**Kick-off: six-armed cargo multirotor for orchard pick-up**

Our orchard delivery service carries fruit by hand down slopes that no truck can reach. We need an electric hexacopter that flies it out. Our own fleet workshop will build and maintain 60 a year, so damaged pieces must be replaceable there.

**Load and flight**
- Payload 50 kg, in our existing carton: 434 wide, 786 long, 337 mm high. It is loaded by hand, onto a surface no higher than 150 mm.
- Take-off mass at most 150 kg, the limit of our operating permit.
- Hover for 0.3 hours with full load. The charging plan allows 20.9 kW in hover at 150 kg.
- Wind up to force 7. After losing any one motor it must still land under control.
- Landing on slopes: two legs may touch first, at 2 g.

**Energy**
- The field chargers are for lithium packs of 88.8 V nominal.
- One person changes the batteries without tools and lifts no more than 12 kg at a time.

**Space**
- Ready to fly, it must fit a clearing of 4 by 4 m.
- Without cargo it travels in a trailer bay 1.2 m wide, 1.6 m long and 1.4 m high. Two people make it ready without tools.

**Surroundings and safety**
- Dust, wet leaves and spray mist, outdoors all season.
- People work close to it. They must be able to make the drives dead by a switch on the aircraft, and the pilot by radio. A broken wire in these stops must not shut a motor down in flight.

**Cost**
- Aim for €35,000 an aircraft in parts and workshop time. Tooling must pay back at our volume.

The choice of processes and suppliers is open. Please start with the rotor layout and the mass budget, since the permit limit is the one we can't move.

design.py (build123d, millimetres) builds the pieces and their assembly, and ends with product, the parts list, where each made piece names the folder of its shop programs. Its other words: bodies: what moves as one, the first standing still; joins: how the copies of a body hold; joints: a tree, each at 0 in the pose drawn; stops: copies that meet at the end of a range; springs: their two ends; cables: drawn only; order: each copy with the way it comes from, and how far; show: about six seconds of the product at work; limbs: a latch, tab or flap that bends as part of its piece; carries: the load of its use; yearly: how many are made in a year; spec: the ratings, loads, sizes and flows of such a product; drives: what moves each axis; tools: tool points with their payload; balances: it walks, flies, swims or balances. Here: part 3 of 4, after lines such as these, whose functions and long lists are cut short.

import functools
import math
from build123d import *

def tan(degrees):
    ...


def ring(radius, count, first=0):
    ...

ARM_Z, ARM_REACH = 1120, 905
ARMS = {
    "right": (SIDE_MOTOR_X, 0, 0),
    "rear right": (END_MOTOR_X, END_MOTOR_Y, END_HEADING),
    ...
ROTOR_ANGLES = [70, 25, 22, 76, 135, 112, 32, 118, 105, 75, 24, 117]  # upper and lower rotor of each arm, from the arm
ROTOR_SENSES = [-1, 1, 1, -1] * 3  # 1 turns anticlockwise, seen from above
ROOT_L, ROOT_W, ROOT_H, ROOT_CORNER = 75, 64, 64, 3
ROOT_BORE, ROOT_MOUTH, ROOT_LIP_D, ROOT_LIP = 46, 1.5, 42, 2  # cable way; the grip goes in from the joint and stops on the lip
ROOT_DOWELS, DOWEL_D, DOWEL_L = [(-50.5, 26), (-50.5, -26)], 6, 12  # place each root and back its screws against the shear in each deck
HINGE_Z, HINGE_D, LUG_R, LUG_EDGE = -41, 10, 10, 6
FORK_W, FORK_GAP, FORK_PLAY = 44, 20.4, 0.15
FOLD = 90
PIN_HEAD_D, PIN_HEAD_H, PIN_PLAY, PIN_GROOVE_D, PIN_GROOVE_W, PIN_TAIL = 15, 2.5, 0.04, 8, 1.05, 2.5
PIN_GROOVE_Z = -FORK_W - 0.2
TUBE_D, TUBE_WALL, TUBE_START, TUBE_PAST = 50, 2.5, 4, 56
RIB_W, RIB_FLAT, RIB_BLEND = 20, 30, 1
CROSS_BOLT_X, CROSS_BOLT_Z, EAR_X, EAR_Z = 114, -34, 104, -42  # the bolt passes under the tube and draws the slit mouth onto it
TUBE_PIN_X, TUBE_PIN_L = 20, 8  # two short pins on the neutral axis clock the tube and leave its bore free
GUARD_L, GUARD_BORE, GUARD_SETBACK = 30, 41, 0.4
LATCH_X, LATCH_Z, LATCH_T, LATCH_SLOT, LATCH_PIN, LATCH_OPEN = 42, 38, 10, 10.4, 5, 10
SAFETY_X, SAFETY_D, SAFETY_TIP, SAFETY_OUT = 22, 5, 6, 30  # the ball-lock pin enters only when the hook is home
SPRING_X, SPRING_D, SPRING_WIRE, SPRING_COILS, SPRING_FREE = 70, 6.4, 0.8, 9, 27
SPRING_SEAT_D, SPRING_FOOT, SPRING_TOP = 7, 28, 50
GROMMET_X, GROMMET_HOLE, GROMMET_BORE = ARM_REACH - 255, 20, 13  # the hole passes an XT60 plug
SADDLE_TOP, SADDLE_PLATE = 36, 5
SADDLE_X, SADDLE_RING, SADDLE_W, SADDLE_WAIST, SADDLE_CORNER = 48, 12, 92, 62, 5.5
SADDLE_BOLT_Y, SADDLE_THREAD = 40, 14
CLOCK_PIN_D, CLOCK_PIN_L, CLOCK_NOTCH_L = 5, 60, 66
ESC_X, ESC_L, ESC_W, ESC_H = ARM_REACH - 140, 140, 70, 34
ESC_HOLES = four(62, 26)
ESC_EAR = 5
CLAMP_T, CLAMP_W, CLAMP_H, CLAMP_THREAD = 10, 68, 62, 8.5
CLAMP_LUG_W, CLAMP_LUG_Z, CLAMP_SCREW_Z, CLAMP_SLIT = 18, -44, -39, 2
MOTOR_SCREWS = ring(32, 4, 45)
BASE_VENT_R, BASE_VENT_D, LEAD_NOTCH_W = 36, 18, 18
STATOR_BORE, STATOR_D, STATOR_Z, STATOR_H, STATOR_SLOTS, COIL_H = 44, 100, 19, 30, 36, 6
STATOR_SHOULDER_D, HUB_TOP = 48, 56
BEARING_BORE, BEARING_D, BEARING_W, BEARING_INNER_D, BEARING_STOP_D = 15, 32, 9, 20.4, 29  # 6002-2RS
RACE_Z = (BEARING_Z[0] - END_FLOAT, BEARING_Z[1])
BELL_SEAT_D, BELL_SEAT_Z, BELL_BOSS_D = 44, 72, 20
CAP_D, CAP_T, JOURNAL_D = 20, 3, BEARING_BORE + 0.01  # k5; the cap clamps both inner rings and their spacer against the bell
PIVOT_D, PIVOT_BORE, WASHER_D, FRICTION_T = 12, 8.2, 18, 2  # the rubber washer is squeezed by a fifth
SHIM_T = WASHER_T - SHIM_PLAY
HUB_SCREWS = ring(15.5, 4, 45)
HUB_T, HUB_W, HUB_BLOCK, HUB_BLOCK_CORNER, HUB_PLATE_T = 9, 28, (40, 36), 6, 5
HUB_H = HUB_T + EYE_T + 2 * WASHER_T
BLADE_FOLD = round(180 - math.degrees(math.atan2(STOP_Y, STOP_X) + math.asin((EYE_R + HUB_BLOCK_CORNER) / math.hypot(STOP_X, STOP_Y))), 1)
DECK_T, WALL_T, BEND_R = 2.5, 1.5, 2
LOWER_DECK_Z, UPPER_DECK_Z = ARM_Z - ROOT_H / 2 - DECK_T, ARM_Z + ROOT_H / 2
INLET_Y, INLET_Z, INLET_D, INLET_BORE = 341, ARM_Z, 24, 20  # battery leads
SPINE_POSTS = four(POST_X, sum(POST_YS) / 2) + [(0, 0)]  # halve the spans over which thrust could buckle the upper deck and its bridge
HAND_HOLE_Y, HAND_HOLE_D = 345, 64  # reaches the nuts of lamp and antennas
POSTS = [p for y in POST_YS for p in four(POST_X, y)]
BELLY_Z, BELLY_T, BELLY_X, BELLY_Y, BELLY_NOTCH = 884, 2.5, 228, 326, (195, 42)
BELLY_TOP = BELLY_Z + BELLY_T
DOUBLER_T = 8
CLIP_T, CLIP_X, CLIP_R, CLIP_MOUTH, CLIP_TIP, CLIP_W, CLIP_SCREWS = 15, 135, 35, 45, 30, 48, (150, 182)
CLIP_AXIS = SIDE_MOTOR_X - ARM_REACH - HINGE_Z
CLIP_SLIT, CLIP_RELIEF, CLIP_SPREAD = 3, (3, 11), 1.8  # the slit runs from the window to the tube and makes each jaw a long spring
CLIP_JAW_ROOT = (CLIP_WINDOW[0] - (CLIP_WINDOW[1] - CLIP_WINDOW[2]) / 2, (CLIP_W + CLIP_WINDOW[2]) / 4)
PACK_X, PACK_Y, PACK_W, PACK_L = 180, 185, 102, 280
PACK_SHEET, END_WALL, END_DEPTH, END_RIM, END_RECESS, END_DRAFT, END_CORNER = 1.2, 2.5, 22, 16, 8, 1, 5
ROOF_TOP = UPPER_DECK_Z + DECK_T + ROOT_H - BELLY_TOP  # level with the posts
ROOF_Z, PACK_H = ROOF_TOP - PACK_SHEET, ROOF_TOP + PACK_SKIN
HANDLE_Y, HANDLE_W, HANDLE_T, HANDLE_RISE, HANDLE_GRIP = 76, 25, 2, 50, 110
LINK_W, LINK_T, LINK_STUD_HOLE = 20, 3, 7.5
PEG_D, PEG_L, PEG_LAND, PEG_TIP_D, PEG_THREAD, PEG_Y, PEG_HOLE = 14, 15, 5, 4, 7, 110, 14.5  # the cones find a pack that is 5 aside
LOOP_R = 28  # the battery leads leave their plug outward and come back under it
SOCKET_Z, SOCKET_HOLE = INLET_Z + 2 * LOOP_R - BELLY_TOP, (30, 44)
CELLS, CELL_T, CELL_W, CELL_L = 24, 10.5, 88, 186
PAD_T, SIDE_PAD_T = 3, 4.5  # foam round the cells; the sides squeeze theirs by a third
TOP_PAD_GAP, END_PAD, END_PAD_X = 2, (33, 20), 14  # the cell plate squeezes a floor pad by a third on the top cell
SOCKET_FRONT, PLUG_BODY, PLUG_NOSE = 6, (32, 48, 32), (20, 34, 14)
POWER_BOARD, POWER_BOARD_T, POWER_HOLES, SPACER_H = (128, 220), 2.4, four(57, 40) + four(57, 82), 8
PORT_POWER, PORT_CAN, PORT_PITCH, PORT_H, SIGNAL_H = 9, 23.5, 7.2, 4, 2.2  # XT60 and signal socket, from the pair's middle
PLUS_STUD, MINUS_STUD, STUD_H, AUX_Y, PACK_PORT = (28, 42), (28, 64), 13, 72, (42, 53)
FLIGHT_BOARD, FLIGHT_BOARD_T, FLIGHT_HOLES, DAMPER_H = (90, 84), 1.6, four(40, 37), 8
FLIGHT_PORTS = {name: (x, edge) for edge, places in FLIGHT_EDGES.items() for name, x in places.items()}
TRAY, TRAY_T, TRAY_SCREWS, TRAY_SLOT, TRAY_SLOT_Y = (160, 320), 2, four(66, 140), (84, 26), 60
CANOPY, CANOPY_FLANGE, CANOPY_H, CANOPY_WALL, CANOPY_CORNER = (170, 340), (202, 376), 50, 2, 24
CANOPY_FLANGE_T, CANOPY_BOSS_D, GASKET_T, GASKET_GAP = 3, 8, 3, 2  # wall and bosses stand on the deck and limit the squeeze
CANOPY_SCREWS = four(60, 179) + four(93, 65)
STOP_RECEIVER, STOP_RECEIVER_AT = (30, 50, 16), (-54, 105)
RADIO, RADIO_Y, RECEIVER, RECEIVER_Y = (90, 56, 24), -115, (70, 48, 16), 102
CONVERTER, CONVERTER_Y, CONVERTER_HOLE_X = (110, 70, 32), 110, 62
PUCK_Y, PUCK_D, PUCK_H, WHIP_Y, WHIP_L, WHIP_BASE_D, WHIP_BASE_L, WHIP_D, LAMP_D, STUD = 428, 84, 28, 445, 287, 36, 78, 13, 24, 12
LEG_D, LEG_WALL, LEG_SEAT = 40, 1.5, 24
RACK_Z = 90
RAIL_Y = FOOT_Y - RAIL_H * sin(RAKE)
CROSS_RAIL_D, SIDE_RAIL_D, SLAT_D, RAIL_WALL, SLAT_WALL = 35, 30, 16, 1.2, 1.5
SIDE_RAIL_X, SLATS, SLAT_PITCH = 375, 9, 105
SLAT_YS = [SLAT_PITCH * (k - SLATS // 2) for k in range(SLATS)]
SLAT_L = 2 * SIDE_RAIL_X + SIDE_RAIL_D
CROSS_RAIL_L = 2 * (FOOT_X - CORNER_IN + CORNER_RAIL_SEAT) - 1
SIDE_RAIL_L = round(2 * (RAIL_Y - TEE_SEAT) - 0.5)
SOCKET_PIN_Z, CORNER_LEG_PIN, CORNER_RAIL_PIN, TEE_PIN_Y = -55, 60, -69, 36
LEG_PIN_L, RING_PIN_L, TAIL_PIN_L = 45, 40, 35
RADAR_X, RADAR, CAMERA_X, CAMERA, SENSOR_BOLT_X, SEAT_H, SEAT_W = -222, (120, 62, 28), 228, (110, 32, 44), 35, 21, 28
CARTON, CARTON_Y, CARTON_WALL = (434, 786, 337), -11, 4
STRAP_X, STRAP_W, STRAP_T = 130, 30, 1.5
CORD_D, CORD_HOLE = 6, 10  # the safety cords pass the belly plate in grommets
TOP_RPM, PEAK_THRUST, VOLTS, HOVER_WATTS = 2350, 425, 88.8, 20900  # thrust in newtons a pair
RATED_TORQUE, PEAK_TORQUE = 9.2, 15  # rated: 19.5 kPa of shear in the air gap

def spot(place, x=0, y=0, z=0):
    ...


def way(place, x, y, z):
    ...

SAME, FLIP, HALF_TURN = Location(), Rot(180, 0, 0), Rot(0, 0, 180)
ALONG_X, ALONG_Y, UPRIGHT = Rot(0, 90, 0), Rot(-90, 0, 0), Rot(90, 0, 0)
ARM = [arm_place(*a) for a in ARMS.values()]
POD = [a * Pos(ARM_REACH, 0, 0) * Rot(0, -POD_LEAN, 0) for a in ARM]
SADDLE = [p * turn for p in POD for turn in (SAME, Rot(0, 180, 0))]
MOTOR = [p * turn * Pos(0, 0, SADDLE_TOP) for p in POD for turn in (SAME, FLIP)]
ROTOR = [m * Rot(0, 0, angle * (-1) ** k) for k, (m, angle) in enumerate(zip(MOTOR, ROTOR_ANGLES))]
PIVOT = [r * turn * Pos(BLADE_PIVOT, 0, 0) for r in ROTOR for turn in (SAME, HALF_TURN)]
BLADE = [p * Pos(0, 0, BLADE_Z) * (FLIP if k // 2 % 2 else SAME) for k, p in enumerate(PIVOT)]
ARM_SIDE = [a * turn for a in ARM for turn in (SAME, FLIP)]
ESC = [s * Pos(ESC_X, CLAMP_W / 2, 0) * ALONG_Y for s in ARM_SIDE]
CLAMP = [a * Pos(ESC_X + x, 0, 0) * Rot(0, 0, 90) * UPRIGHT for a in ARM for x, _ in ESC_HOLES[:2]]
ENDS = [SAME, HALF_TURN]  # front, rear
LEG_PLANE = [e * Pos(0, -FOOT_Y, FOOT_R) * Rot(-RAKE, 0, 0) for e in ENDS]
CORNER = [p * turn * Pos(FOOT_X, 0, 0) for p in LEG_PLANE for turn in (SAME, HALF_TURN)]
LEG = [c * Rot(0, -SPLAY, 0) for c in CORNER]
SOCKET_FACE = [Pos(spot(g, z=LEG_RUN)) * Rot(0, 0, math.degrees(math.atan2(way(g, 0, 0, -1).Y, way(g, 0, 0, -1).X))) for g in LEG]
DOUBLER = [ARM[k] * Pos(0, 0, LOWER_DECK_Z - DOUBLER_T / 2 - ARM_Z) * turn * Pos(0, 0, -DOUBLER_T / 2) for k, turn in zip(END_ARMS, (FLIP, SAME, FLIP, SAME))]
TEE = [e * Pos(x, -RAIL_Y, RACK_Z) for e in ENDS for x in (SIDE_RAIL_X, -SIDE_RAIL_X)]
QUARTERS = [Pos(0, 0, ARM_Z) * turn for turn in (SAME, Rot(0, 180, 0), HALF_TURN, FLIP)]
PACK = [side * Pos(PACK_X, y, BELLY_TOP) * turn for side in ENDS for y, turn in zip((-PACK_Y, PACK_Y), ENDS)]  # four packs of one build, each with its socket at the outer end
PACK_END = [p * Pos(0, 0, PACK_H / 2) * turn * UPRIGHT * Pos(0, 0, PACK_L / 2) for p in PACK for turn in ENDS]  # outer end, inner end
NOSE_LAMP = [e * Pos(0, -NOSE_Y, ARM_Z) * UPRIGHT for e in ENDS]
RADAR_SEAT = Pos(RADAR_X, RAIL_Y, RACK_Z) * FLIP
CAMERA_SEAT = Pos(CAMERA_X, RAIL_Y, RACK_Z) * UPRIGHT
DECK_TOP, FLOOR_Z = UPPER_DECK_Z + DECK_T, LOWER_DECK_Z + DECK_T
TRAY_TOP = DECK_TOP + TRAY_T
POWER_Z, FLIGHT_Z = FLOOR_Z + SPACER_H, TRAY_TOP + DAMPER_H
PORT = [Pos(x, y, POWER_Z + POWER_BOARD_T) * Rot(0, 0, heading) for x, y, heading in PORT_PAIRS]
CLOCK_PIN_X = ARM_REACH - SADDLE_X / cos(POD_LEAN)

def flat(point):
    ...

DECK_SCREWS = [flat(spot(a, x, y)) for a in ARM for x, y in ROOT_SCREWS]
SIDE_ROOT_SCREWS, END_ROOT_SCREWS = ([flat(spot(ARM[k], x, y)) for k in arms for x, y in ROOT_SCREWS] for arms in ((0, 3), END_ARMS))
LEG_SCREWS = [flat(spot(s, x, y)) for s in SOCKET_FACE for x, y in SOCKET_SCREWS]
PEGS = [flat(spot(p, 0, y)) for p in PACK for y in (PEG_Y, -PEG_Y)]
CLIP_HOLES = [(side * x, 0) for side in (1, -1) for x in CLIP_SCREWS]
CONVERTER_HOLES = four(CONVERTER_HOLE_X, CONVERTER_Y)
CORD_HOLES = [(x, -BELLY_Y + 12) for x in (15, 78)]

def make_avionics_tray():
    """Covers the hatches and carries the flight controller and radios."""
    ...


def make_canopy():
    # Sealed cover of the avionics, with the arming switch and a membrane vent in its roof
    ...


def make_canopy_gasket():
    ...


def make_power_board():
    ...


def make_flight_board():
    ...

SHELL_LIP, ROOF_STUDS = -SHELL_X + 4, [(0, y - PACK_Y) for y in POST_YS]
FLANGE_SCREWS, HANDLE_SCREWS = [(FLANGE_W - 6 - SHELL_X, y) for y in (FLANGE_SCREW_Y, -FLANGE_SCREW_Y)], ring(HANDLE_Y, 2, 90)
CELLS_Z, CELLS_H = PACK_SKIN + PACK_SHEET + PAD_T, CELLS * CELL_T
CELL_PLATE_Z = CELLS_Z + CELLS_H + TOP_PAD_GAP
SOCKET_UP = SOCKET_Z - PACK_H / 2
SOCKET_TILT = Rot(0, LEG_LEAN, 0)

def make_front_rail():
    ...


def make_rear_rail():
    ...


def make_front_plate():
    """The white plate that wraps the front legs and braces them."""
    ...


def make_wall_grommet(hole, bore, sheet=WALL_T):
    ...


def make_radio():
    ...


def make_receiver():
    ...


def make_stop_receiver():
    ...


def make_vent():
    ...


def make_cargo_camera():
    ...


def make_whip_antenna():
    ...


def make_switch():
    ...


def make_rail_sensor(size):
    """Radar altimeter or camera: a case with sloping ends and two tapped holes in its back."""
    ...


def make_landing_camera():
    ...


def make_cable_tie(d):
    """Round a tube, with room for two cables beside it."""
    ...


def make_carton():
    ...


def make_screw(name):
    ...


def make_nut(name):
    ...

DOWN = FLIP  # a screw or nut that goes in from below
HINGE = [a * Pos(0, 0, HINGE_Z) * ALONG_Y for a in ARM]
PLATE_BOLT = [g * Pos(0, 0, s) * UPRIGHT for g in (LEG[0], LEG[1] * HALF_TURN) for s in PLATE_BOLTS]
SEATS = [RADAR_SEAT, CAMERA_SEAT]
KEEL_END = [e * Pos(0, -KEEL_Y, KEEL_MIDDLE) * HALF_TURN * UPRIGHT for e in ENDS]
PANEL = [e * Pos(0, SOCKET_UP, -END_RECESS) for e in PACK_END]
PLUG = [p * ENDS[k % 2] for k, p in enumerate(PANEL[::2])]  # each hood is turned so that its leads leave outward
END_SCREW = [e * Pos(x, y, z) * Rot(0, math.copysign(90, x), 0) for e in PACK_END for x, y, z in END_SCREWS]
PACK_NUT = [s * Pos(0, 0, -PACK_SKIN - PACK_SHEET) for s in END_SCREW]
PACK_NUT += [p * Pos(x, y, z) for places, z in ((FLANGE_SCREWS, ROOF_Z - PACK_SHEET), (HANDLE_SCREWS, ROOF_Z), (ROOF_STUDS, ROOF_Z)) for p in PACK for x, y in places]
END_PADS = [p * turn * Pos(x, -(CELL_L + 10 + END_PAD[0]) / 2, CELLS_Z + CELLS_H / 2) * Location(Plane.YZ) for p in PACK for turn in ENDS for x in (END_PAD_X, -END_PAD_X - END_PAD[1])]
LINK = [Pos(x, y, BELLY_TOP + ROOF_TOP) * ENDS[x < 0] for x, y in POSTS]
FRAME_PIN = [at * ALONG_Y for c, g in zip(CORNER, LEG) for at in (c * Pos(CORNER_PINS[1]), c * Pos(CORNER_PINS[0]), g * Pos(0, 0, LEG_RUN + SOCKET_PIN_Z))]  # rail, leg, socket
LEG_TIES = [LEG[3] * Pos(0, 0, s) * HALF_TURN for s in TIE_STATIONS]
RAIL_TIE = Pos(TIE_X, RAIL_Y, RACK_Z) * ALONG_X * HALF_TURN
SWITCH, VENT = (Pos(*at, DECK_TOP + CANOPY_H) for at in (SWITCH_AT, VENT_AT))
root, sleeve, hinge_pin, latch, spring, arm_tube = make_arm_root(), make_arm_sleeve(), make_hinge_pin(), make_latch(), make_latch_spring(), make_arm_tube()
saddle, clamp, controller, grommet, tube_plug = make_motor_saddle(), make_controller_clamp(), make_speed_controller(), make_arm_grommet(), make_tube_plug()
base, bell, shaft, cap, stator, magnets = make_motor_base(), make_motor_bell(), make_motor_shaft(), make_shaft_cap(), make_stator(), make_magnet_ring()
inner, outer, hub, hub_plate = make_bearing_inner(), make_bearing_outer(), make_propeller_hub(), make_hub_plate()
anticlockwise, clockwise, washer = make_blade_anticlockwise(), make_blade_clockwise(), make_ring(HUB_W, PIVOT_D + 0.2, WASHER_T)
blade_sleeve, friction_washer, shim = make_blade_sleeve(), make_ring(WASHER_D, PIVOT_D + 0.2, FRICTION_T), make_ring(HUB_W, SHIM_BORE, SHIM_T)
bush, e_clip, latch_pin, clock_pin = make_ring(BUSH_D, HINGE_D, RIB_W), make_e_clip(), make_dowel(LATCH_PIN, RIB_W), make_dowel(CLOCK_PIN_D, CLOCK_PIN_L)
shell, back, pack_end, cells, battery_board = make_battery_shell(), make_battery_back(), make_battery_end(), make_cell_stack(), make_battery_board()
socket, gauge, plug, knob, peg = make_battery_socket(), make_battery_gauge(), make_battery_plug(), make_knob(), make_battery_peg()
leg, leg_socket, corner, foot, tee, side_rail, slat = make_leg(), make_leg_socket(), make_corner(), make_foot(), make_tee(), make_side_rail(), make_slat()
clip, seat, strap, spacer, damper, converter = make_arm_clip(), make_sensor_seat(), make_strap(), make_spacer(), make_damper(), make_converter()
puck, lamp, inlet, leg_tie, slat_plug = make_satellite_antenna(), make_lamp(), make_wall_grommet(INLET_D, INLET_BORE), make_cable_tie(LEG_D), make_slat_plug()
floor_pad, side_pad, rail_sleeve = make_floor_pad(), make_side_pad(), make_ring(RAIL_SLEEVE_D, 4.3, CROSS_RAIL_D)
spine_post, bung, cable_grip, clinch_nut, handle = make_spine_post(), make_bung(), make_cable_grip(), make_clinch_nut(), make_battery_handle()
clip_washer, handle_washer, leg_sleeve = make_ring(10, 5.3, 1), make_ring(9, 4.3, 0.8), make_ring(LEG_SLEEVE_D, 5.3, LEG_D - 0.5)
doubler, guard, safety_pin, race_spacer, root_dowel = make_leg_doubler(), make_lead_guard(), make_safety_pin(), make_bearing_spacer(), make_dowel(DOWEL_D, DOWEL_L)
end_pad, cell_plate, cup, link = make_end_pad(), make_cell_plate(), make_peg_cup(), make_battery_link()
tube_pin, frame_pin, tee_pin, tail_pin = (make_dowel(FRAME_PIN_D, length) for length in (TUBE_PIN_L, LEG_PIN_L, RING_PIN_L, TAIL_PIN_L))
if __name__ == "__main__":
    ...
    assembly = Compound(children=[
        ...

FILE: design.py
        *[Pos(x, y, FLOOR_Z) * spine_post for x, y in SPINE_POSTS],  # Spine post
        *[at * make_screw("ISO7380 M6x12") for at in [Pos(x, y, z) * turn for z, turn in ((LOWER_DECK_Z, DOWN), (DECK_TOP, SAME)) for x, y in SPINE_POSTS]],  # Post screw
        *[Pos(x, y, UPPER_DECK_Z) * DOWN * clinch_nut for x, y in TRAY_SCREWS + CANOPY_SCREWS],  # Deck nut
        *[e * Pos(0, -HAND_HOLE_Y, UPPER_DECK_Z) * bung for e in ENDS],  # Deck bung
        *[Pos(x, y, BELLY_Z) * DOWN * make_screw("ISO7380 M6x12") for x, y in POSTS],  # Belly screw
        *[Pos(x, y, BELLY_Z) * make_wall_grommet(CORD_HOLE, CORD_D + 0.5, BELLY_T) for x, y in CORD_HOLES],  # Cord grommet
        *[Pos(x, y, BELLY_TOP) * peg for x, y in PEGS],  # Battery peg
        *[Pos(x, y, BELLY_Z) * DOWN * make_screw("ISO7380 M5x8") for x, y in PEGS],  # Peg screw
        *[e * Pos(0, 0, BELLY_Z - CLIP_T) * clip for e in ENDS],  # Arm clip
        *[Pos(x, y, BELLY_TOP) * make_screw("ISO7380 M5x25") for x, y in CLIP_HOLES],  # Clip screw
        *[Pos(x, y, BELLY_Z - CLIP_T - 1) * clip_washer for x, y in CLIP_HOLES],  # Clip washer
        *[Pos(x, y, BELLY_Z - CLIP_T - 1) * DOWN * make_nut("ISO7040 M5") for x, y in CLIP_HOLES],  # Clip nut
        *[e * Pos(0, -CONVERTER_Y, BELLY_TOP) * converter for e in ENDS],  # Converter
        *[Pos(x, y, BELLY_Z) * DOWN * make_screw("ISO7380 M4x12") for x, y in CONVERTER_HOLES],  # Converter screw
        *[Pos(x, y, BELLY_TOP + 3) * make_nut("ISO10511 M4") for x, y in CONVERTER_HOLES],  # Converter nut
        Pos(0, 0, BELLY_TOP) * make_cargo_camera(),  # Cargo camera-1
        *[Pos(x, y, FLOOR_Z) * spacer for x, y in POWER_HOLES],  # Board spacer
        *[Pos(x, y, LOWER_DECK_Z) * DOWN * make_nut("ISO10511 M4") for x, y in POWER_HOLES],  # Spacer nut
        Pos(0, 0, POWER_Z) * make_power_board(),  # Power board-1
        *[Pos(x, y, POWER_Z + POWER_BOARD_T) * make_screw("ISO7380 M4x8") for x, y in POWER_HOLES],  # Power board screw
        Pos(0, 0, DECK_TOP) * make_avionics_tray(),  # Avionics tray-1
        *[Pos(x, y, TRAY_TOP) * make_screw("ISO7380 M4x8") for x, y in TRAY_SCREWS],  # Tray screw
        *[Pos(x, y, TRAY_TOP) * damper for x, y in FLIGHT_HOLES],  # Damper
        *[Pos(x, y, DECK_TOP) * DOWN * make_nut("ISO10511 M3") for x, y in FLIGHT_HOLES],  # Damper nut
        Pos(0, 0, FLIGHT_Z) * make_flight_board(),  # Flight board-1
        *[Pos(x, y, FLIGHT_Z + FLIGHT_BOARD_T) * make_screw("ISO7380 M3x6") for x, y in FLIGHT_HOLES],  # Flight board screw
        Pos(0, RADIO_Y, TRAY_TOP) * make_radio(),  # Radio-1
        Pos(0, RECEIVER_Y, TRAY_TOP) * make_receiver(),  # Satellite receiver-1
        Pos(*STOP_RECEIVER_AT, TRAY_TOP) * make_stop_receiver(),  # Stop receiver-1
        Pos(0, 0, DECK_TOP) * make_canopy_gasket(),  # Canopy gasket-1
        Pos(0, 0, DECK_TOP) * make_canopy(),  # Canopy-1
        SWITCH * make_switch(),  # Arming switch-1
        SWITCH * Pos(0, 0, -CANOPY_WALL) * DOWN * make_nut("ISO4035 M12"),  # Switch nut-1
        VENT * make_vent(),  # Canopy vent-1
        VENT * Pos(0, 0, -CANOPY_WALL) * DOWN * make_nut("ISO4035 M12"),  # Vent nut-1
        *[Pos(x, y, DECK_TOP + GASKET_GAP + CANOPY_FLANGE_T) * make_screw("ISO7380 M4x10") for x, y in CANOPY_SCREWS],  # Canopy screw
        *[e * Pos(0, -PUCK_Y, DECK_TOP) * puck for e in ENDS],  # Satellite antenna
        *[e * Pos(0, -PUCK_Y, UPPER_DECK_Z) * DOWN * make_nut("ISO4035 M12") for e in ENDS],  # Antenna nut
        Pos(0, -WHIP_Y, LOWER_DECK_Z) * make_whip_antenna(),  # Whip antenna-1
        Pos(0, -WHIP_Y, FLOOR_Z) * make_nut("ISO4035 M12"),  # Whip nut-1
        *[n * lamp for n in NOSE_LAMP],  # Lamp
        *[n * Pos(0, 0, -WALL_T) * DOWN * make_nut("ISO4035 M12") for n in NOSE_LAMP],  # Lamp nut

        *[p * shell for p in PACK],  # Battery shell
        *[p * back for p in PACK],  # Battery back
        *[e * pack_end for e in PACK_END],  # Battery end
        *[n * DOWN * clinch_nut for n in PACK_NUT],  # Battery nut
        *[s * Pos(0, 0, -0.1) * make_screw("ISO7380 M4x6") for s in END_SCREW],  # Battery screw
        *[p * Pos(x, y, ROOF_TOP) * make_screw("ISO7380 M4x6") for p in PACK for x, y in FLANGE_SCREWS],  # Flange screw
        *[p * Pos(0, 0, ROOF_TOP) * handle for p in PACK],  # Battery handle
        *[p * Pos(x, y, ROOF_TOP + HANDLE_T) * handle_washer for p in PACK for x, y in HANDLE_SCREWS],  # Handle washer
        *[p * Pos(x, y, ROOF_TOP + HANDLE_T + 0.8) * make_screw("ISO7380 M4x6") for p in PACK for x, y in HANDLE_SCREWS],  # Handle screw
        *[p * Pos(x, y, ROOF_TOP) * make_screw("ISO4762 M4x6") for p in PACK for x, y in ROOF_STUDS],  # Roof stud
        *[p * Pos(x, y, CELLS_Z - PAD_T) * cup for p in PACK for x, y in ring(PEG_Y, 2, 90)],  # Peg cup
        *[p * Pos(0, 0, z) * floor_pad for p in PACK for z in (CELLS_Z - PAD_T, CELLS_Z + CELLS_H)],  # Floor pad
        *[at * end_pad for at in END_PADS],  # End pad
        *[p * turn * Pos(CELL_W / 2, 0, CELLS_Z + CELLS_H / 2) * Location(Plane.YZ) * side_pad for p in PACK for turn in ENDS],  # Side pad
        *[p * Pos(0, 0, CELLS_Z) * cells for p in PACK],  # Cell stack
        *[p * Pos(0, 0, CELL_PLATE_Z) * cell_plate for p in PACK],  # Cell plate
        *[p * Pos(0, 0, CELL_PLATE_Z + PACK_SHEET) * battery_board for p in PACK],  # Battery board
        *[p * socket for p in PANEL[::2]],  # Battery socket
        *[p * gauge for p in PANEL[1::2]],  # Battery gauge
        *[p * plug for p in PLUG],  # Battery plug
        *[at * link for at in LINK],  # Battery link
        *[at * Pos(0, 0, LINK_T) * knob for at in LINK],  # Battery knob

        *[a * root for a in ARM],  # Arm root

        *[s * Pos(x, y, ROOT_H / 2 + DECK_T - DOWEL_L) * root_dowel for s in ARM_SIDE for x, y in ROOT_DOWELS],  # Root dowel
        *[a * Pos(ROOT_LIP - ROOT_L, 0, 0) * ALONG_X * cable_grip for a in ARM],  # Cable grip
        *[Pos(x, y, DECK_TOP) * make_screw("ISO7380 M6x12") for x, y in DECK_SCREWS],  # Upper root screw
        *[Pos(x, y, LOWER_DECK_Z) * DOWN * make_screw("ISO7380 M6x12") for x, y in SIDE_ROOT_SCREWS],  # Lower root screw
        *[at * doubler for at in DOUBLER],  # Leg doubler
        *[Pos(x, y, LOWER_DECK_Z - DOUBLER_T) * DOWN * make_screw("ISO7380 M6x20") for x, y in END_ROOT_SCREWS],  # Doubler screw
        *[h * Pos(0, 0, FORK_W / 2) * hinge_pin for h in HINGE],  # Hinge pin
        *[h * Pos(0, 0, FORK_W / 2 + PIN_GROOVE_Z - PIN_GROOVE_W) * e_clip for h in HINGE],  # Hinge clip
        *[h * Pos(0, 0, -RIB_W / 2) * bush for h in HINGE],  # Hinge bush
        *[a * sleeve for a in ARM],  # Arm sleeve
        *[a * UPRIGHT * latch for a in ARM],  # Latch
        *[a * Pos(LATCH_X, -RIB_W / 2, LATCH_Z) * ALONG_Y * latch_pin for a in ARM],  # Latch pin
        *[a * Pos(SPRING_X, 0, SPRING_FOOT) * spring for a in ARM],  # Latch spring
        *[a * Pos(SAFETY_X, RIB_W / 2, LATCH_Z) * ALONG_Y * safety_pin for a in ARM],  # Safety pin
        *[a * Pos(TUBE_START, 0, 0) * ALONG_X * arm_tube for a in ARM],  # Arm tube
        *[a * ALONG_X * guard for a in ARM],  # Lead guard
        *[s * Pos(TUBE_PIN_X, GUARD_BORE / 2 + 0.2, 0) * ALONG_Y * tube_pin for s in ARM_SIDE],  # Tube pin
        *[a * Pos(CROSS_BOLT_X, RIB_W / 2, CROSS_BOLT_Z) * ALONG_Y * make_screw("ISO4762 M5x30") for a in ARM],  # Cross bolt
        *[a * Pos(CROSS_BOLT_X, -RIB_W / 2, CROSS_BOLT_Z) * UPRIGHT * make_nut("ISO7040 M5") for a in ARM],  # Cross bolt nut
        *[a * Pos(ARM_REACH + TUBE_PAST, 0, 0) * ALONG_X * tube_plug for a in ARM],  # Tube plug
        *[a * Pos(CLOCK_PIN_X, -CLOCK_PIN_L / 2, 0) * ALONG_Y * clock_pin for a in ARM],  # Clocking pin
        *[s * Pos(GROMMET_X, 0, 0) * grommet for s in ARM_SIDE],  # Arm grommet
        *[c * clamp for c in CLAMP],  # Controller clamp
        *[c * Pos(CLAMP_LUG_W / 2, CLAMP_SCREW_Z, 0) * ALONG_X * make_screw("ISO4762 M4x16") for c in CLAMP],  # Clamp screw
        *[e * controller for e in ESC],  # Speed controller
        *[e * Pos(x, y, ESC_EAR) * make_screw("ISO4762 M4x12") for e in ESC for x, y in ESC_HOLES],  # Controller screw
        *[s * saddle for s in SADDLE],  # Motor saddle
        *[s * Pos(SADDLE_X, y, SADDLE_TOP) * make_screw("ISO4762 M5x50") for s in SADDLE for y in (SADDLE_BOLT_Y, -SADDLE_BOLT_Y)],  # Saddle bolt

        *[m * base for m in MOTOR],  # Motor base
        *[m * Pos(x, y, -SADDLE_PLATE) * DOWN * make_screw("ISO7380 M5x12") for m in MOTOR for x, y in MOTOR_SCREWS],  # Motor screw
        *[m * stator for m in MOTOR],  # Stator
        *[m * Pos(0, 0, z) * outer for m in MOTOR for z in RACE_Z],  # Bearing outer ring
        *[m * Pos(0, 0, z) * inner for m in MOTOR for z in RACE_Z],  # Bearing inner ring
        *[r * Pos(0, 0, RACE_Z[0] + BEARING_W) * race_spacer for r in ROTOR],  # Bearing spacer
        *[r * bell for r in ROTOR],  # Motor bell
        *[r * magnets for r in ROTOR],  # Magnet ring
        *[r * shaft for r in ROTOR],  # Motor shaft
        *[r * Pos(0, 0, RACE_Z[0] - CAP_T) * cap for r in ROTOR],  # Shaft cap
        *[r * Pos(0, 0, RACE_Z[0] - CAP_T) * DOWN * make_screw("ISO7380 M6x12") for r in ROTOR],  # Shaft screw
        *[r * Pos(0, 0, BELL_SEAT_Z) * hub for r in ROTOR],  # Propeller hub
        *[r * Pos(0, 0, BELL_SEAT_Z + HUB_H) * hub_plate for r in ROTOR],  # Hub plate
        *[r * Pos(x, y, BELL_SEAT_Z + HUB_H + HUB_PLATE_T) * make_screw("ISO4762 M4x35") for r in ROTOR for x, y in HUB_SCREWS],  # Hub screw
        *[p * Pos(0, 0, BELL_SEAT_Z + HUB_H + HUB_PLATE_T) * make_screw("ISO7380 M8x30") for p in PIVOT],  # Blade bolt
        *[p * Pos(0, 0, BELL_SEAT_Z + HUB_T) * blade_sleeve for p in PIVOT],  # Blade sleeve
        *[p * Pos(0, 0, BELL_SEAT_Z + HUB_T) * washer for p in PIVOT],  # Blade washer
        *[p * Pos(0, 0, BELL_SEAT_Z + HUB_H - FRICTION_T) * friction_washer for p in PIVOT],  # Friction washer
        *[p * Pos(0, 0, BELL_SEAT_Z + HUB_H - SHIM_T) * shim for p in PIVOT],  # Blade shim
        *[b * anticlockwise for k, b in enumerate(BLADE) if ROTOR_SENSES[k // 2] > 0],  # Blade anticlockwise
        *[b * clockwise for k, b in enumerate(BLADE) if ROTOR_SENSES[k // 2] < 0],  # Blade clockwise

        *[g * Pos(0, 0, LEG_SEAT) * leg for g in LEG],  # Leg
        *[s * SOCKET_TILT.inverse() * leg_socket for s in SOCKET_FACE],  # Leg socket
        *[Pos(x, y, FLOOR_Z) * make_screw("ISO7380 M5x20") for x, y in LEG_SCREWS],  # Leg screw
        *[c * corner for c in CORNER],  # Corner
        *[c * foot for c in CORNER],  # Foot
        *[t * tee for t in TEE],  # Tee
        *[at * Pos(0, 0, -LEG_PIN_L / 2) * frame_pin for at in FRAME_PIN],  # Frame pin
        *[t * Pos(0, 0, -RING_PIN_L / 2) * tee_pin for t in TEE],  # Tee pin
        *[t * Pos(0, TEE_PIN_Y, -TAIL_PIN_L / 2) * tail_pin for t in TEE],  # Tail pin
        Pos(-CROSS_RAIL_L / 2, -RAIL_Y, RACK_Z) * ALONG_X * make_front_rail(),  # Front rail-1
        Pos(-CROSS_RAIL_L / 2, RAIL_Y, RACK_Z) * ALONG_X * make_rear_rail(),  # Rear rail-1
        *[e * Pos(SIDE_RAIL_X, -SIDE_RAIL_L / 2, RACK_Z) * ALONG_Y * side_rail for e in ENDS],  # Side rail
        *[Pos(-SLAT_L / 2, y, RACK_Z) * ALONG_X * slat for y in SLAT_YS],  # Slat
        *[e * Pos(SLAT_L / 2, y, RACK_Z) * ALONG_X * slat_plug for e in ENDS for y in SLAT_YS],  # Slat plug
        *[b * Pos(0, 0, -LEG_D / 2) * leg_sleeve for b in PLATE_BOLT],  # Leg sleeve
        LEG_PLANE[0] * make_front_plate(),  # Front plate-1
        *[b * Pos(0, 0, LEG_D / 2 + WALL_T) * make_screw("ISO7380 M5x50") for b in PLATE_BOLT],  # Plate bolt
        *[b * Pos(0, 0, -LEG_D / 2) * DOWN * make_nut("ISO7040 M5") for b in PLATE_BOLT],  # Plate nut
        *[s * Pos(x, y, -CROSS_RAIL_D / 2) * rail_sleeve for s in SEATS for x, y in ring(SENSOR_BOLT_X, 2)],  # Rail sleeve
        *[s * seat for s in SEATS],  # Sensor seat
        RADAR_SEAT * Pos(0, 0, SEAT_H) * make_rail_sensor(RADAR),  # Radar altimeter-1
        CAMERA_SEAT * Pos(0, 0, SEAT_H) * make_landing_camera(),  # Landing camera-1
        *[s * Pos(x, y, -CROSS_RAIL_D / 2) * DOWN * make_screw("ISO7380 M4x45") for s in SEATS for x, y in ring(SENSOR_BOLT_X, 2)],  # Sensor bolt
        RAIL_TIE * make_cable_tie(CROSS_RAIL_D),  # Rail tie-1
        *[t * leg_tie for t in LEG_TIES],  # Leg tie
        Pos(0, CARTON_Y, RACK_Z + SLAT_D / 2) * make_carton(),  # Carton-1
        *[Pos(x, 0, RACK_Z) * strap for x in (STRAP_X, -STRAP_X)],  # Strap
    ])


# Names of copies and bodies

def copies(name, count, first=0):
    return [f"{name}-{first + k + 1}" for k in range(count)]


def of(index, *kinds):
    """The copies that belong to one arm, motor or battery; a kind is a name, or (name, how many each has)."""
    kinds = [(kind, 1) if isinstance(kind, str) else kind for kind in kinds]
    return [copy for name, count in kinds for copy in copies(name, count, index * count)]


def one(name, index):
    return f"{name}-{index + 1}"


def xyz(v):
    return [round(c, 4) for c in v]


ARM_NAMES = list(ARMS)
ROTOR_NAMES = [f"{arm} {level}" for arm in ARMS for level in ("upper", "lower")]
BLADE_NAMES = [f"{rotor} blade {k}" for rotor in ROTOR_NAMES for k in (1, 2)]
BLADE_COPIES = [one("Blade anticlockwise" if sense > 0 else "Blade clockwise", 2 * ROTOR_SENSES[:k].count(sense) + j) for k, sense in enumerate(ROTOR_SENSES) for j in (0, 1)]


def battery_nuts(k):
    """The clinch nuts of one battery with their places, by the sheet that holds them."""
    sheets = {"Battery shell": [], "Battery back": []}
    for n in [*range(8 * k, 8 * k + 8), *(first + 2 * k + j for first in (32, 40, 48) for j in (0, 1))]:
        on_back = spot(PACK[k].inverse() * PACK_NUT[n]).X < -1
        sheets["Battery back" if on_back else "Battery shell"].append((one("Battery nut", n), PACK_NUT[n]))
    return sheets


# Every screw in a tapped hole or a clinch nut is set with medium thread locker, and the joins list none of it
bodies = {"frame": ["Lower deck-1"]}
joints, stops, springs, drives, joins, limbs, parked = [], [], [], [], [], [], {}

spread = {}  # the jaws of a clip spring apart as the tube of a side arm passes their mouth
for k, arm in enumerate((0, 3)):
    for jaw, side in ((1, 1), (2, -1)):
        name, (x, y) = f"{ARM_NAMES[arm]} clip jaw {jaw}", CLIP_JAW_ROOT
        limbs.append({"name": name, "of": one("Arm clip", k), "box": [[x, min(0, side * CLIP_W), 0], [CLIP_AXIS + CLIP_W, max(0, side * CLIP_W), CLIP_T]],
                      "at": xyz(spot(ENDS[k], x, side * y, BELLY_Z - CLIP_T / 2)), "axis": [0, 0, side], "range": [0, CLIP_SPREAD]})
        spread.setdefault(arm, {})[name] = CLIP_SPREAD

for k, (name, arm) in enumerate(zip(ARM_NAMES, ARM)):
    bodies[f"{name} arm"] = of(
        k, "Arm sleeve", "Hinge bush", "Latch pin", "Latch spring", "Arm tube", "Lead guard", ("Tube pin", 2), "Cross bolt", "Cross bolt nut", "Tube plug", "Clocking pin", ("Arm grommet", 2),
        ("Controller clamp", 2), ("Clamp screw", 2), ("Speed controller", 2), ("Controller screw", 8), ("Motor saddle", 2), ("Saddle bolt", 4), ("Motor base", 2),
        ("Motor screw", 8), ("Stator", 2), ("Bearing outer ring", 4))
    bodies[f"{name} latch"] = of(k, "Latch")
    bodies[f"{name} safety pin"] = of(k, "Safety pin")
    # the hubs are turned across the arm and the blades laid along it; for the last 5 degrees of the fold
    # the two front lower rotors are turned 25 degrees apart by hand, or their trailing edges would meet
    stowed = {}
    for m in (2 * k, 2 * k + 1):
        stowed[f"{ROTOR_NAMES[m]} rotor"] = 90 * (-1) ** m - ROTOR_ANGLES[m]
        stowed[BLADE_NAMES[2 * m]], stowed[BLADE_NAMES[2 * m + 1]] = 90 * (-1) ** m, -90 * (-1) ** m
    parked |= stowed
    across, unpinned = xyz(way(arm, 0, 1, 0)), {f"{name} safety pin": SAFETY_OUT}
    joints += [
        {"name": f"{name} fold", "type": "hinge", "on": "frame", "moves": f"{name} arm", "at": xyz(spot(arm, z=HINGE_Z)), "axis": across, "range": [0, FOLD],
         "after": {**unpinned, f"{name} latch": LATCH_OPEN, **stowed, **spread.get(k, {})}, "holds_by": of(k, "Latch", "Arm root")},
        {"name": f"{name} latch", "type": "hinge", "on": f"{name} arm", "moves": f"{name} latch", "at": xyz(spot(arm, LATCH_X, 0, LATCH_Z)), "axis": across, "range": [0, LATCH_OPEN],
         "after": unpinned},
        {"name": f"{name} safety pin", "type": "slide", "on": f"{name} arm", "moves": f"{name} safety pin", "at": xyz(spot(arm, SAFETY_X, 0, LATCH_Z)), "axis": across,
         "range": [0, SAFETY_OUT], "comes_out": True}]
    stops += [{"joint": f"{name} fold", "at": at, "between": of(k, "Arm sleeve", "Arm root")} for at in (0, FOLD)]
    # with the arm folded away from the tooth, the hook sinks 1 degree further, onto its foot
    stops += [{"joint": f"{name} latch", "at": at, "between": of(k, "Latch", other)} for at, other in ((0, "Arm root"), (LATCH_OPEN, "Arm sleeve"))]
    stops.append({"joint": f"{name} safety pin", "at": 0, "between": of(k, "Safety pin", "Arm sleeve")})
    springs.append({"copy": one("Latch spring", k), "from": [f"{name} arm", xyz(spot(arm, SPRING_X, 0, SPRING_FOOT))], "to": [f"{name} latch", xyz(spot(arm, SPRING_X, 0, SPRING_TOP))]})
    joins += [of(k, "Arm tube", "Arm sleeve") + ["glue"], of(k, "Hinge bush", "Arm sleeve") + ["press"], of(k, "Latch pin", "Arm sleeve") + ["press"]]
    joins += [of(k, "Clocking pin", "Arm tube") + ["glue"], of(k, "Tube plug", "Arm tube") + ["press"], of(k, "Cable grip", "Arm root") + ["press"]]
    joins += [[pin, one("Arm sleeve", k), "glue"] for pin in of(k, ("Tube pin", 2))] + [of(k, "Lead guard", "Arm tube") + ["glue"]]
    joins += [[dowel, one("Arm root", k), "press"] for dowel in of(k, ("Root dowel", 4))]

for m, name in enumerate(ROTOR_NAMES):
    up = xyz(way(POD[m // 2], 0, 0, 1))
    bodies[f"{name} rotor"] = of(m, "Motor bell", "Magnet ring", "Motor shaft", ("Bearing inner ring", 2), "Bearing spacer", "Shaft cap", "Shaft screw", "Propeller hub", "Hub plate",
                                 ("Hub screw", 4), ("Blade bolt", 2), ("Blade sleeve", 2), ("Blade washer", 2), ("Friction washer", 2), ("Blade shim", 2))
    joints.append({"name": f"{name} rotor", "type": "hinge", "on": f"{ARM_NAMES[m // 2]} arm", "moves": f"{name} rotor", "at": xyz(spot(MOTOR[m], z=HUB_TOP / 2)), "axis": up})
    drives.append({"joint": f"{name} rotor", "by": of(m, "Stator", "Magnet ring"), "rated": RATED_TORQUE, "peak": PEAK_TORQUE, "speed": 6 * TOP_RPM, "brake": False})
    joins += [of(m, "Stator", "Motor base") + ["glue"], of(m, "Magnet ring", "Motor bell") + ["glue"], of(m, "Motor shaft", "Motor bell") + ["press"]]
    joins += [[one(kind, m), one("Arm tube", m // 2), "clamp"] for kind in ("Motor saddle", "Controller clamp")]
    for b in (2 * m, 2 * m + 1):
        bodies[BLADE_NAMES[b]] = [BLADE_COPIES[b]]
        joints.append({"name": BLADE_NAMES[b], "type": "hinge", "on": f"{name} rotor", "moves": BLADE_NAMES[b], "at": xyz(spot(BLADE[b])), "axis": up,
                       "range": [-BLADE_FOLD, BLADE_FOLD], "holds_by": [one("Friction washer", b), BLADE_COPIES[b]]})
        stops += [{"joint": BLADE_NAMES[b], "at": at, "between": [BLADE_COPIES[b], one("Propeller hub", m)]} for at in (-BLADE_FOLD, BLADE_FOLD)]
        joins += [[one("Bearing outer ring", b), one("Motor base", m), "glue"], [one("Bearing inner ring", b), one("Motor shaft", m), "press"]]

for k in range(4):
    cross_rail = ("Front rail-1", "Rear rail-1")[k // 2]
    floor_pad, top_pad = of(k, ("Floor pad", 2))
    glued = [of(k, "Leg", "Corner"), of(k, "Leg", "Leg socket"), of(k, "Foot", "Corner"), [one("Corner", k), cross_rail], [one("Tee", k), cross_rail],
             [one("Tee", k), one("Side rail", (0, 1, 1, 0)[k])], of(k, "Tee pin", "Tee"), of(k, "Tail pin", "Tee"),
             *[[pin, one(socket, k)] for pin, socket in zip(of(k, ("Frame pin", 3)), ("Corner", "Corner", "Leg socket"))],
             *[[piece, one("Battery shell", k)] for piece in (floor_pad, *of(k, ("Peg cup", 2)))],
             *[[pad, one("Cell stack", k)] for pad in of(k, ("Floor pad", 2), ("Side pad", 2), ("End pad", 4))],
             [one("Cell plate", k), top_pad], of(k, "Battery board", "Cell plate"),
             [one("Battery socket", k), one("Battery end", 2 * k)], [one("Battery gauge", k), one("Battery end", 2 * k + 1)]]
    joins += [pair + ["glue"] for pair in glued]
    joins.append(of(k, "Battery plug", "Battery socket") + ["snap"])
    joins += [[nut, one(sheet, k), "press"] for sheet, nuts in battery_nuts(k).items() for nut, _ in nuts]
joins += [[nut, "Upper deck-1", "press"] for nut in copies("Deck nut", 12)]
joins += [[sleeve, one("Leg", k // 2), "glue"] for k, sleeve in enumerate(copies("Leg sleeve", 4))]
joins += [[slat, rail, "glue"] for slat in copies("Slat", SLATS) for rail in copies("Side rail", 2)]
joins += [[plug, one("Slat", k), "press"] for k in range(SLATS) for plug in (one("Slat plug", k), one("Slat plug", 2 * SLATS - 1 - k))]
joins += [[sleeve, "Rear rail-1", "glue"] for sleeve in copies("Rail sleeve", 4)]
joins += [[unit, "Avionics tray-1", "glue"] for unit in ("Radio-1", "Satellite receiver-1", "Stop receiver-1")]  # on double-sided mounting tape
joins += [["Cargo camera-1", "Belly plate-1", "glue"], ["Canopy gasket-1", "Canopy-1", "glue"]]
joins += [["Rail tie-1", "Rear rail-1", "tie"]] + [[tie, "Leg-4", "tie"] for tie in copies("Leg tie", 2)]
joins += [[strap, one("Slat", k), "tie"] for strap in copies("Strap", 2) for k in (0, SLATS - 1)] + [["Carton-1", slat, "rests"] for slat in copies("Slat", SLATS - 2, 1)]


# Order of assembly

def put(what, place=SAME, along=(0, 0, 1), travel=30):
    return {"put": [what] if isinstance(what, str) else what, "from": xyz(way(place, *along)), "travel": travel}


def group(name, first, *steps):
    return {"group": name, "steps": [{"put": [first]}, *steps]}


UP, UNDER, RIGHT, LEFT, BACK, FRONT = (0, 0, 1), (0, 0, -1), (1, 0, 0), (-1, 0, 0), (0, 1, 0), (0, -1, 0)


def motor_steps(m):
    """Each bearing is pressed on by its inner ring, and slides into its seat."""
    name, at = ROTOR_NAMES[m], MOTOR[m]
    lower, upper = (of(b, "Bearing outer ring", "Bearing inner ring") for b in (2 * m, 2 * m + 1))
    return [
        group(f"{name} bell", one("Motor bell", m), put(of(m, "Magnet ring"), at, UNDER, 45), put(of(m, "Motor shaft"), at, UP, 70),
              put(upper, at, UNDER, 55), put(of(m, "Bearing spacer"), at, UNDER, 45)),
        group(f"{name} motor", one("Motor base", m),
              put(of(m, "Stator"), at, UP, 50), put(f"@{name} bell", at, UP, 60), put(lower, at, UNDER), put(of(m, "Shaft cap"), at, UNDER), put(of(m, "Shaft screw"), at, UNDER),
              put(of(m, "Motor saddle"), at, UNDER), put(of(m, ("Motor screw", 4)), at, UNDER, 15))]


def arm_steps(k):
    """The leads go through the open root and are plugged in through a hatch; the grip closes round them outside and is pushed home before the arm is pinned."""
    name, at = ARM_NAMES[k], ARM[k]
    steps = [put(of(k, "Hinge bush"), at, BACK), put(of(k, "Arm tube"), at, RIGHT, 130), put(of(k, "Lead guard"), at, LEFT, 45),
             *[put(of(side, "Tube pin"), ARM_SIDE[side], BACK, 12) for side in (2 * k, 2 * k + 1)], put(of(k, "Cross bolt"), at, BACK, 35), put(of(k, "Cross bolt nut"), at, FRONT),
             put(of(k, ("Controller clamp", 2)), at, RIGHT, 280), put(of(k, ("Clamp screw", 2)), at, BACK), put(of(k, "Clocking pin"), at, BACK, 60), put(of(k, "Tube plug"), at, RIGHT)]
    steps += [put(f"@{ROTOR_NAMES[m]} motor", MOTOR[m], UP, 40) for m in (2 * k, 2 * k + 1)]
    for m in (2 * k, 2 * k + 1):
        steps += [put(of(m, ("Saddle bolt", 2)), MOTOR[m], UP, 55), put(of(m, "Arm grommet"), ESC[m], UP, 10), put(of(m, "Speed controller"), ESC[m]), put(of(m, ("Controller screw", 4)), ESC[m], UP, 45)]
    return [*motor_steps(2 * k), *motor_steps(2 * k + 1), group(f"{name} arm", one("Arm sleeve", k), *steps),
            put(of(k, "Cable grip"), at, RIGHT, 90), put(f"@{name} arm", at, RIGHT), put(of(k, "Hinge pin"), at, BACK, 50), put(of(k, "Hinge clip"), at, LEFT, 14),
            put(of(k, "Latch spring"), at), put(of(k, "Latch"), at), put(of(k, "Latch pin"), at, BACK), put(of(k, "Safety pin"), at, BACK)]


def propeller_steps(m):
    name, at = ROTOR_NAMES[m], MOTOR[m]
    return [group(f"{name} propeller", one("Propeller hub", m), put(of(m, ("Blade sleeve", 2)), at), put(of(m, ("Blade washer", 2)), at), put(BLADE_COPIES[2 * m:2 * m + 2], at),
                  put(of(m, ("Friction washer", 2)), at), put(of(m, ("Blade shim", 2)), at), put(of(m, "Hub plate"), at), put(of(m, ("Blade bolt", 2)), at, UP, 35)),
            put(f"@{name} propeller", at, UP, 20), put(of(m, ("Hub screw", 4)), at, UP, 40)]


def battery_steps(k):
    at, (floor_pad, top_pad), (right_pad, left_pad) = PACK[k], of(k, ("Floor pad", 2)), of(k, ("Side pad", 2))
    core = group(f"cells {k + 1}", one("Cell stack", k), put(floor_pad, along=UNDER), put(top_pad), put(right_pad, at, RIGHT), put(left_pad, at, LEFT))
    plate = group(f"cell plate {k + 1}", one("Cell plate", k), put(of(k, "Battery board"), travel=80))
    sheets = [group(f"{sheet} {k + 1}", one(sheet, k), *[put(nut, seat, UNDER, 8) for nut, seat in nuts]) for sheet, nuts in battery_nuts(k).items()]
    steps = [put(of(k, ("Peg cup", 2))), put(f"@cells {k + 1}", at, LEFT, 140), put(f"@Battery back {k + 1}", at, LEFT, 60), put(of(k, ("Flange screw", 2))),
             put(f"@cell plate {k + 1}", at, BACK, 240), put(of(k, ("Roof stud", 2))), put(of(k, "Battery handle")), put(of(k, ("Handle washer", 2))), put(of(k, ("Handle screw", 2)))]
    for e in (2 * k, 2 * k + 1):
        screws = of(e, ("Battery screw", 4))
        steps += [put(of(e, ("End pad", 2)), PACK_END[e], UP, 45), put(of(e, "Battery end"), PACK_END[e]), put(screws[::3], PACK_END[e], RIGHT, 15), put(screws[1:3], PACK_END[e], LEFT, 15)]
    steps += [put(of(k, "Battery socket"), PACK_END[2 * k]), put(of(k, "Battery gauge"), PACK_END[2 * k + 1])]
    return [core, plate, *sheets, group(f"battery {k + 1}", f"@Battery shell {k + 1}", *steps), put(f"@battery {k + 1}", travel=360), put(of(k, "Battery plug"), PLUG[k], UP, 20)]


def leg_steps(k):
    rail_pin, leg_pin, socket_pin = (put(one("Frame pin", n), FRAME_PIN[n], UP, 50) for n in range(3 * k, 3 * k + 3))
    return [put(of(k, "Corner"), CORNER[k], RIGHT), rail_pin, put(of(k, "Foot"), CORNER[k], UNDER), put(of(k, "Leg"), LEG[k], UP, 90), leg_pin, put(of(k, "Leg socket"), LEG[k], UP, 70), socket_pin]


# The spine's floor is screwed onto the landing frame before the frame's glue sets; the walls' seams in both decks get a bead of sealant
order = [
    group("landing frame", "Side rail-1",
          put(copies("Slat", SLATS), along=LEFT, travel=35), put("Side rail-2", along=LEFT, travel=35), put(copies("Tee", 2), along=FRONT, travel=35), put(copies("Tee", 2, 2), along=BACK, travel=35),
          put(copies("Slat plug", SLATS), along=RIGHT, travel=15), put(copies("Slat plug", SLATS, SLATS), along=LEFT, travel=15),
          put(["Front rail-1", "Rear rail-1"], along=RIGHT, travel=CROSS_RAIL_L), put(copies("Tee pin", 4) + copies("Tail pin", 4), travel=45),
          *[step for k in range(4) for step in leg_steps(k)],
          put(copies("Leg sleeve", 4), LEG_PLANE[0], BACK, 45), put("Front plate-1", LEG_PLANE[0], FRONT, 45), put(copies("Plate bolt", 4), LEG_PLANE[0], FRONT, 55), put(copies("Plate nut", 4), LEG_PLANE[0], BACK, 15),
          *[step for k, sensor in enumerate(("Radar altimeter-1", "Landing camera-1"))
            for step in (put(of(k, ("Rail sleeve", 2)), SEATS[k], UP, 40), put(of(k, "Sensor seat"), SEATS[k], UP, 15),
                         put(sensor, SEATS[k], UP, 10), put(of(k, ("Sensor bolt", 2)), SEATS[k], UNDER, 50))],
          {"put": ["Rail tie-1", *copies("Leg tie", 2)], "in_place": "tied"}),
    {"put": ["@landing frame"]},
    *[group(f"root {k + 1}", one("Arm root", k), put(of(2 * k, ("Root dowel", 2)), travel=15), put(of(2 * k + 1, ("Root dowel", 2)), along=UNDER, travel=15)) for k in range(6)],
    group("spine floor", "Lower deck-1", *[put(f"@root {k + 1}") for k in range(6)], put(copies("Lower root screw", 8), along=UNDER),
          put(copies("Leg doubler", 4), along=UNDER), put(copies("Doubler screw", 16), along=UNDER), put(copies("Deck grommet", 2), travel=10),
          put("Whip antenna-1", along=UNDER), put("Whip nut-1"), put(copies("Board spacer", 8)), put(copies("Spacer nut", 8), along=UNDER),
          put("Power board-1"), put(copies("Power board screw", 8)), put(copies("Spine post", 5), travel=70), put(copies("Post screw", 5), along=UNDER)),
    put("@spine floor", travel=60), put(copies("Leg screw", 16)),
    put(copies("Deck post", 8)), put(copies("Keel post", 8), along=UNDER),
    *[step for k in range(2) for step in (group(f"keel end {k + 1}", one("Keel end", k), put(of(k, "Keel grommet"), KEEL_END[k], UP, 10)), put(f"@keel end {k + 1}", along=UNDER))],
    put(copies("Keel side", 2), along=UNDER, travel=220),
    group("belly", "Belly plate-1", put(copies("Cord grommet", 2), travel=10), put(copies("Battery peg", 8)), put(copies("Peg screw", 8), along=UNDER),
          put([*copies("Converter", 2), "Cargo camera-1"]), put(copies("Converter screw", 4), along=UNDER), put(copies("Converter nut", 4)),
          put(copies("Arm clip", 2), along=UNDER), put(copies("Clip screw", 4)), put(copies("Clip washer", 4), along=UNDER), put(copies("Clip nut", 4), along=UNDER)),
    put("@belly", along=UNDER, travel=60), put(copies("Belly screw", 8), along=UNDER),
    *[group(f"spine wall {k + 1}", one("Spine wall", k), put(of(k, "Inlet grommet"), QUARTERS[k], RIGHT, 10)) for k in range(4)],
    *[group(f"nose {k + 1}", one("Nose wall", k), put(of(k, "Lamp"), NOSE_LAMP[k]), put(of(k, "Lamp nut"), NOSE_LAMP[k], UNDER)) for k in range(2)],
    *[put(f"@spine wall {k + 1}", travel=75) for k in range(4)], *[put(f"@nose {k + 1}", travel=75) for k in range(2)],
    group("spine roof", "Upper deck-1", put(copies("Deck nut", 12), along=UNDER), put(copies("Satellite antenna", 2)), put(copies("Antenna nut", 2), along=UNDER)),
    put("@spine roof"), put(copies("Upper root screw", 24)), put(copies("Post screw", 5, 5)), put(copies("Deck post", 8, 8)), put(copies("Deck bung", 2)),
    *[step for k in range(6) for step in arm_steps(k)],
    group("avionics", "Avionics tray-1", put([*copies("Damper", 4), "Radio-1", "Satellite receiver-1", "Stop receiver-1"]), put(copies("Damper nut", 4), along=UNDER),
          put("Flight board-1"), put(copies("Flight board screw", 4))),
    put("@avionics", travel=80), put(copies("Tray screw", 4)),
    group("canopy", "Canopy-1", put(["Arming switch-1", "Canopy vent-1"]), put(["Switch nut-1", "Vent nut-1"], along=UNDER, travel=60), put("Canopy gasket-1", along=UNDER)),
    put("@canopy", travel=80), put(copies("Canopy screw", 8)),
    *[step for m in range(12) for step in propeller_steps(m)],
    *[step for k in range(4) for step in battery_steps(k)], put(copies("Battery link", 8)), put(copies("Battery knob", 8)),
    {"put": ["Carton-1"], "path": [[0, 0, 15], [700, 0, 0]]}, {"put": copies("Strap", 2), "in_place": "tied"},
]

# Wiring

SHEATHS = {"red": "#a3231c plastic", "black": "black rubber", "brown": "#8a6a5a plastic"}


def lead(d, colour, corners, body="frame", radius=None, then=()):
    """Straight between its corners, with round bends; the corners after "then" ride on another body."""
    owners = [body] * len(corners) + [then[0] for _ in then[1:]]
    points = [Vector(p) for p in [*corners, *then[1:]]]
    ways = [(b - a).normalized() for a, b in zip(points, points[1:])]
    through = [(owners[0], points[0], ways[0])]
    for owner, point, before, after in zip(owners[1:], points[1:], ways, ways[1:]):
        back = (radius or 3.1 * d) * tan(before.get_angle(after) / 2)
        through += [(owner, point - before * back, before), (owner, point + after * back, after)] if back > 0.1 else [(owner, point, before)]
    through.append((owners[-1], points[-1], ways[-1]))
    return {"d": d, "finish": SHEATHS[colour], "through": [[owner, xyz(p), xyz(v)] for owner, p, v in through]}


SLACK_FROM, SLACK = 113, [(143 + 42 * k, 17 * (-1) ** k) for k in range(11)]  # waves in the tube hold 71 of slack; the fold takes 64
LOOM_Z, COAX_Z, COAX_X, PLUG_Z = 1140, 1132, 11, FLIGHT_Z + FLIGHT_BOARD_T + 2.2
BATTERY_LANE, LANE_PITCH, PACK_SIGNAL_RISE, PACK_SIGNAL_Z = 87, 9.4, 5.4, 1135
BUNCH, CAMERA_LANES = 2.6, (-30, -36)  # up to four leads pass a deck grommet side by side; the cameras' leads rise to the radio


def controller_leads(m):
    """Plus, minus and signal from the power board through root, fold, tube and grommet, in a braided sleeve that is stiff enough to feed back into the tube; three phases on to the stator."""
    side, at, arm, port = (-1) ** m, ARM_SIDE[m], f"{ARM_NAMES[m // 2]} arm", PORT[m // 2]
    behind, middle = (-95 if m // 2 % 3 == 0 else -130), CLAMP_W / 2 + ESC_H / 2
    leads = []
    for d, colour, across, y, z, x in ((5, "red", side * PORT_POWER + PORT_PITCH / 2, 7, 2.7, 0), (5, "black", side * PORT_POWER - PORT_PITCH / 2, 7, -2.7, 0), (3, "black", side * PORT_CAN, 11, 0, -3.6)):
        height = PORT_H if d == 5 else SIGNAL_H
        spine = [spot(port, 0, across, height), spot(port, 20, across, height), spot(at, behind, y, z)]
        arm_run = [spot(at, SLACK_FROM, y, z), *(spot(at, station, y, z + rise) for station, rise in SLACK), spot(at, GROMMET_X - 50, y, z), spot(at, GROMMET_X + x, y, z),
                   spot(at, GROMMET_X + x, middle - x, z), spot(at, ESC_X - ESC_L / 2, middle - x, z)]
        leads.append(lead(d, colour, spine, then=[arm, *arm_run]))
    for x in (-5, 0, 5):
        out, motor = CLAMP_W / 2 + ESC_H - 4, MOTOR[m]
        leads.append(lead(4, "black", [spot(at, ESC_X + ESC_L / 2, out, 6 - x), spot(at, ARM_REACH + x, out, 6 - x), spot(motor, x, out, 3), spot(motor, x, BASE_VENT_R + 2, 3),
                                      spot(motor, x, BASE_VENT_R + 2, STATOR_Z - COIL_H / 2)], arm))
    return leads

def battery_leads(k):
    """Two power leads and a signal lead leave the plug in a service loop and pass the spine's wall to the power board."""
    sx, sy = (math.copysign(1, v) for v in flat(spot(PACK[k])))
    hood, far, top, board = PACK_X + PLUG_BODY[0] / 2, PACK_X + PLUG_BODY[0] / 2 + LOOP_R + 3, BELLY_TOP + SOCKET_Z, POWER_Z + POWER_BOARD_T

    def run(d, colour, y, inset, inside, radius=None):
        loop = [(hood, y, top - inset), (far - inset, y, top - inset), (far - inset, y, INLET_Z + inset)]
        return lead(d, colour, [(sx * u, sy * v, w) for u, v, w in loop + inside], radius=radius)

    leads = []
    for colour, side, (x, y) in (("red", 1, PLUS_STUD), ("black", -1, MINUS_STUD)):
        inlet, lane = INLET_Y - side * LANE_PITCH / 2, BATTERY_LANE + side * LANE_PITCH / 2
        leads.append(run(9, colour, inlet, 0, [(lane, inlet, INLET_Z), (lane, y, INLET_Z), (x, y, board + STUD_H)]))
    low, (x, y) = INLET_Z + PACK_SIGNAL_RISE, PACK_PORT
    inside = [(BATTERY_LANE, INLET_Y, low), (BATTERY_LANE, 250, low), (BATTERY_LANE, 150, PACK_SIGNAL_Z), (BATTERY_LANE, y, PACK_SIGNAL_Z), (x, y, PACK_SIGNAL_Z), (x, y, board + 10)]
    return leads + [run(5, "black", INLET_Y, PACK_SIGNAL_RISE, inside, 21)]


def cell_leads(k):
    """Inside a pack: flat braids from cells to board to socket, the harness of 25 cell taps and two thermistors, and the signal and gauge wires."""
    floor, outer, inner = CELLS_Z - PACK_H / 2, PACK_END[2 * k], PACK_END[2 * k + 1]
    board = CELL_PLATE_Z + PACK_SHEET + 2 - PACK_H / 2

    def to_socket(d, colour, x):
        return lead(d, colour, [spot(outer, x, *p) for p in ((board, -65), (board, -34), (SOCKET_UP, -34), (SOCKET_UP, -END_RECESS - 16))])

    taps = floor + 2.5 * CELL_T
    leads = [lead(5, "black", [spot(inner, 0, *p) for p in ((taps, -42), (taps, -24), (board + 6, -24), (board + 6, -75))]), to_socket(3, "black", 0)]
    for colour, side, cell in (("red", 1, CELLS - 0.5), ("black", -1, 0.5)):
        tab = floor + cell * CELL_T
        leads += [to_socket(2, colour, 7 * side),
                  lead(2, colour, [spot(inner, (END_PAD_X - 2) * side, *p) for p in ((tab, -42), (tab, -33), (board + 3, -33), (board + 2, -65))]),
                  lead(1.5, colour, [spot(inner, 6 * side, *p) for p in ((board, -65), (board, -30), (SOCKET_UP, -30), (SOCKET_UP, -END_RECESS - 8))])]
    return leads


def mouth(port):
    x, edge = FLIGHT_PORTS[port]
    return x, edge * FLIGHT_BOARD[1] / 2, PLUG_Z


def up_to(port):
    """Under the upper deck, then up through the tray's slot to a socket of the flight board."""
    x, edge = FLIGHT_PORTS[port]
    return [(x, edge * TRAY_SLOT_Y, LOOM_Z), (x, edge * TRAY_SLOT_Y, PLUG_Z), mouth(port)]
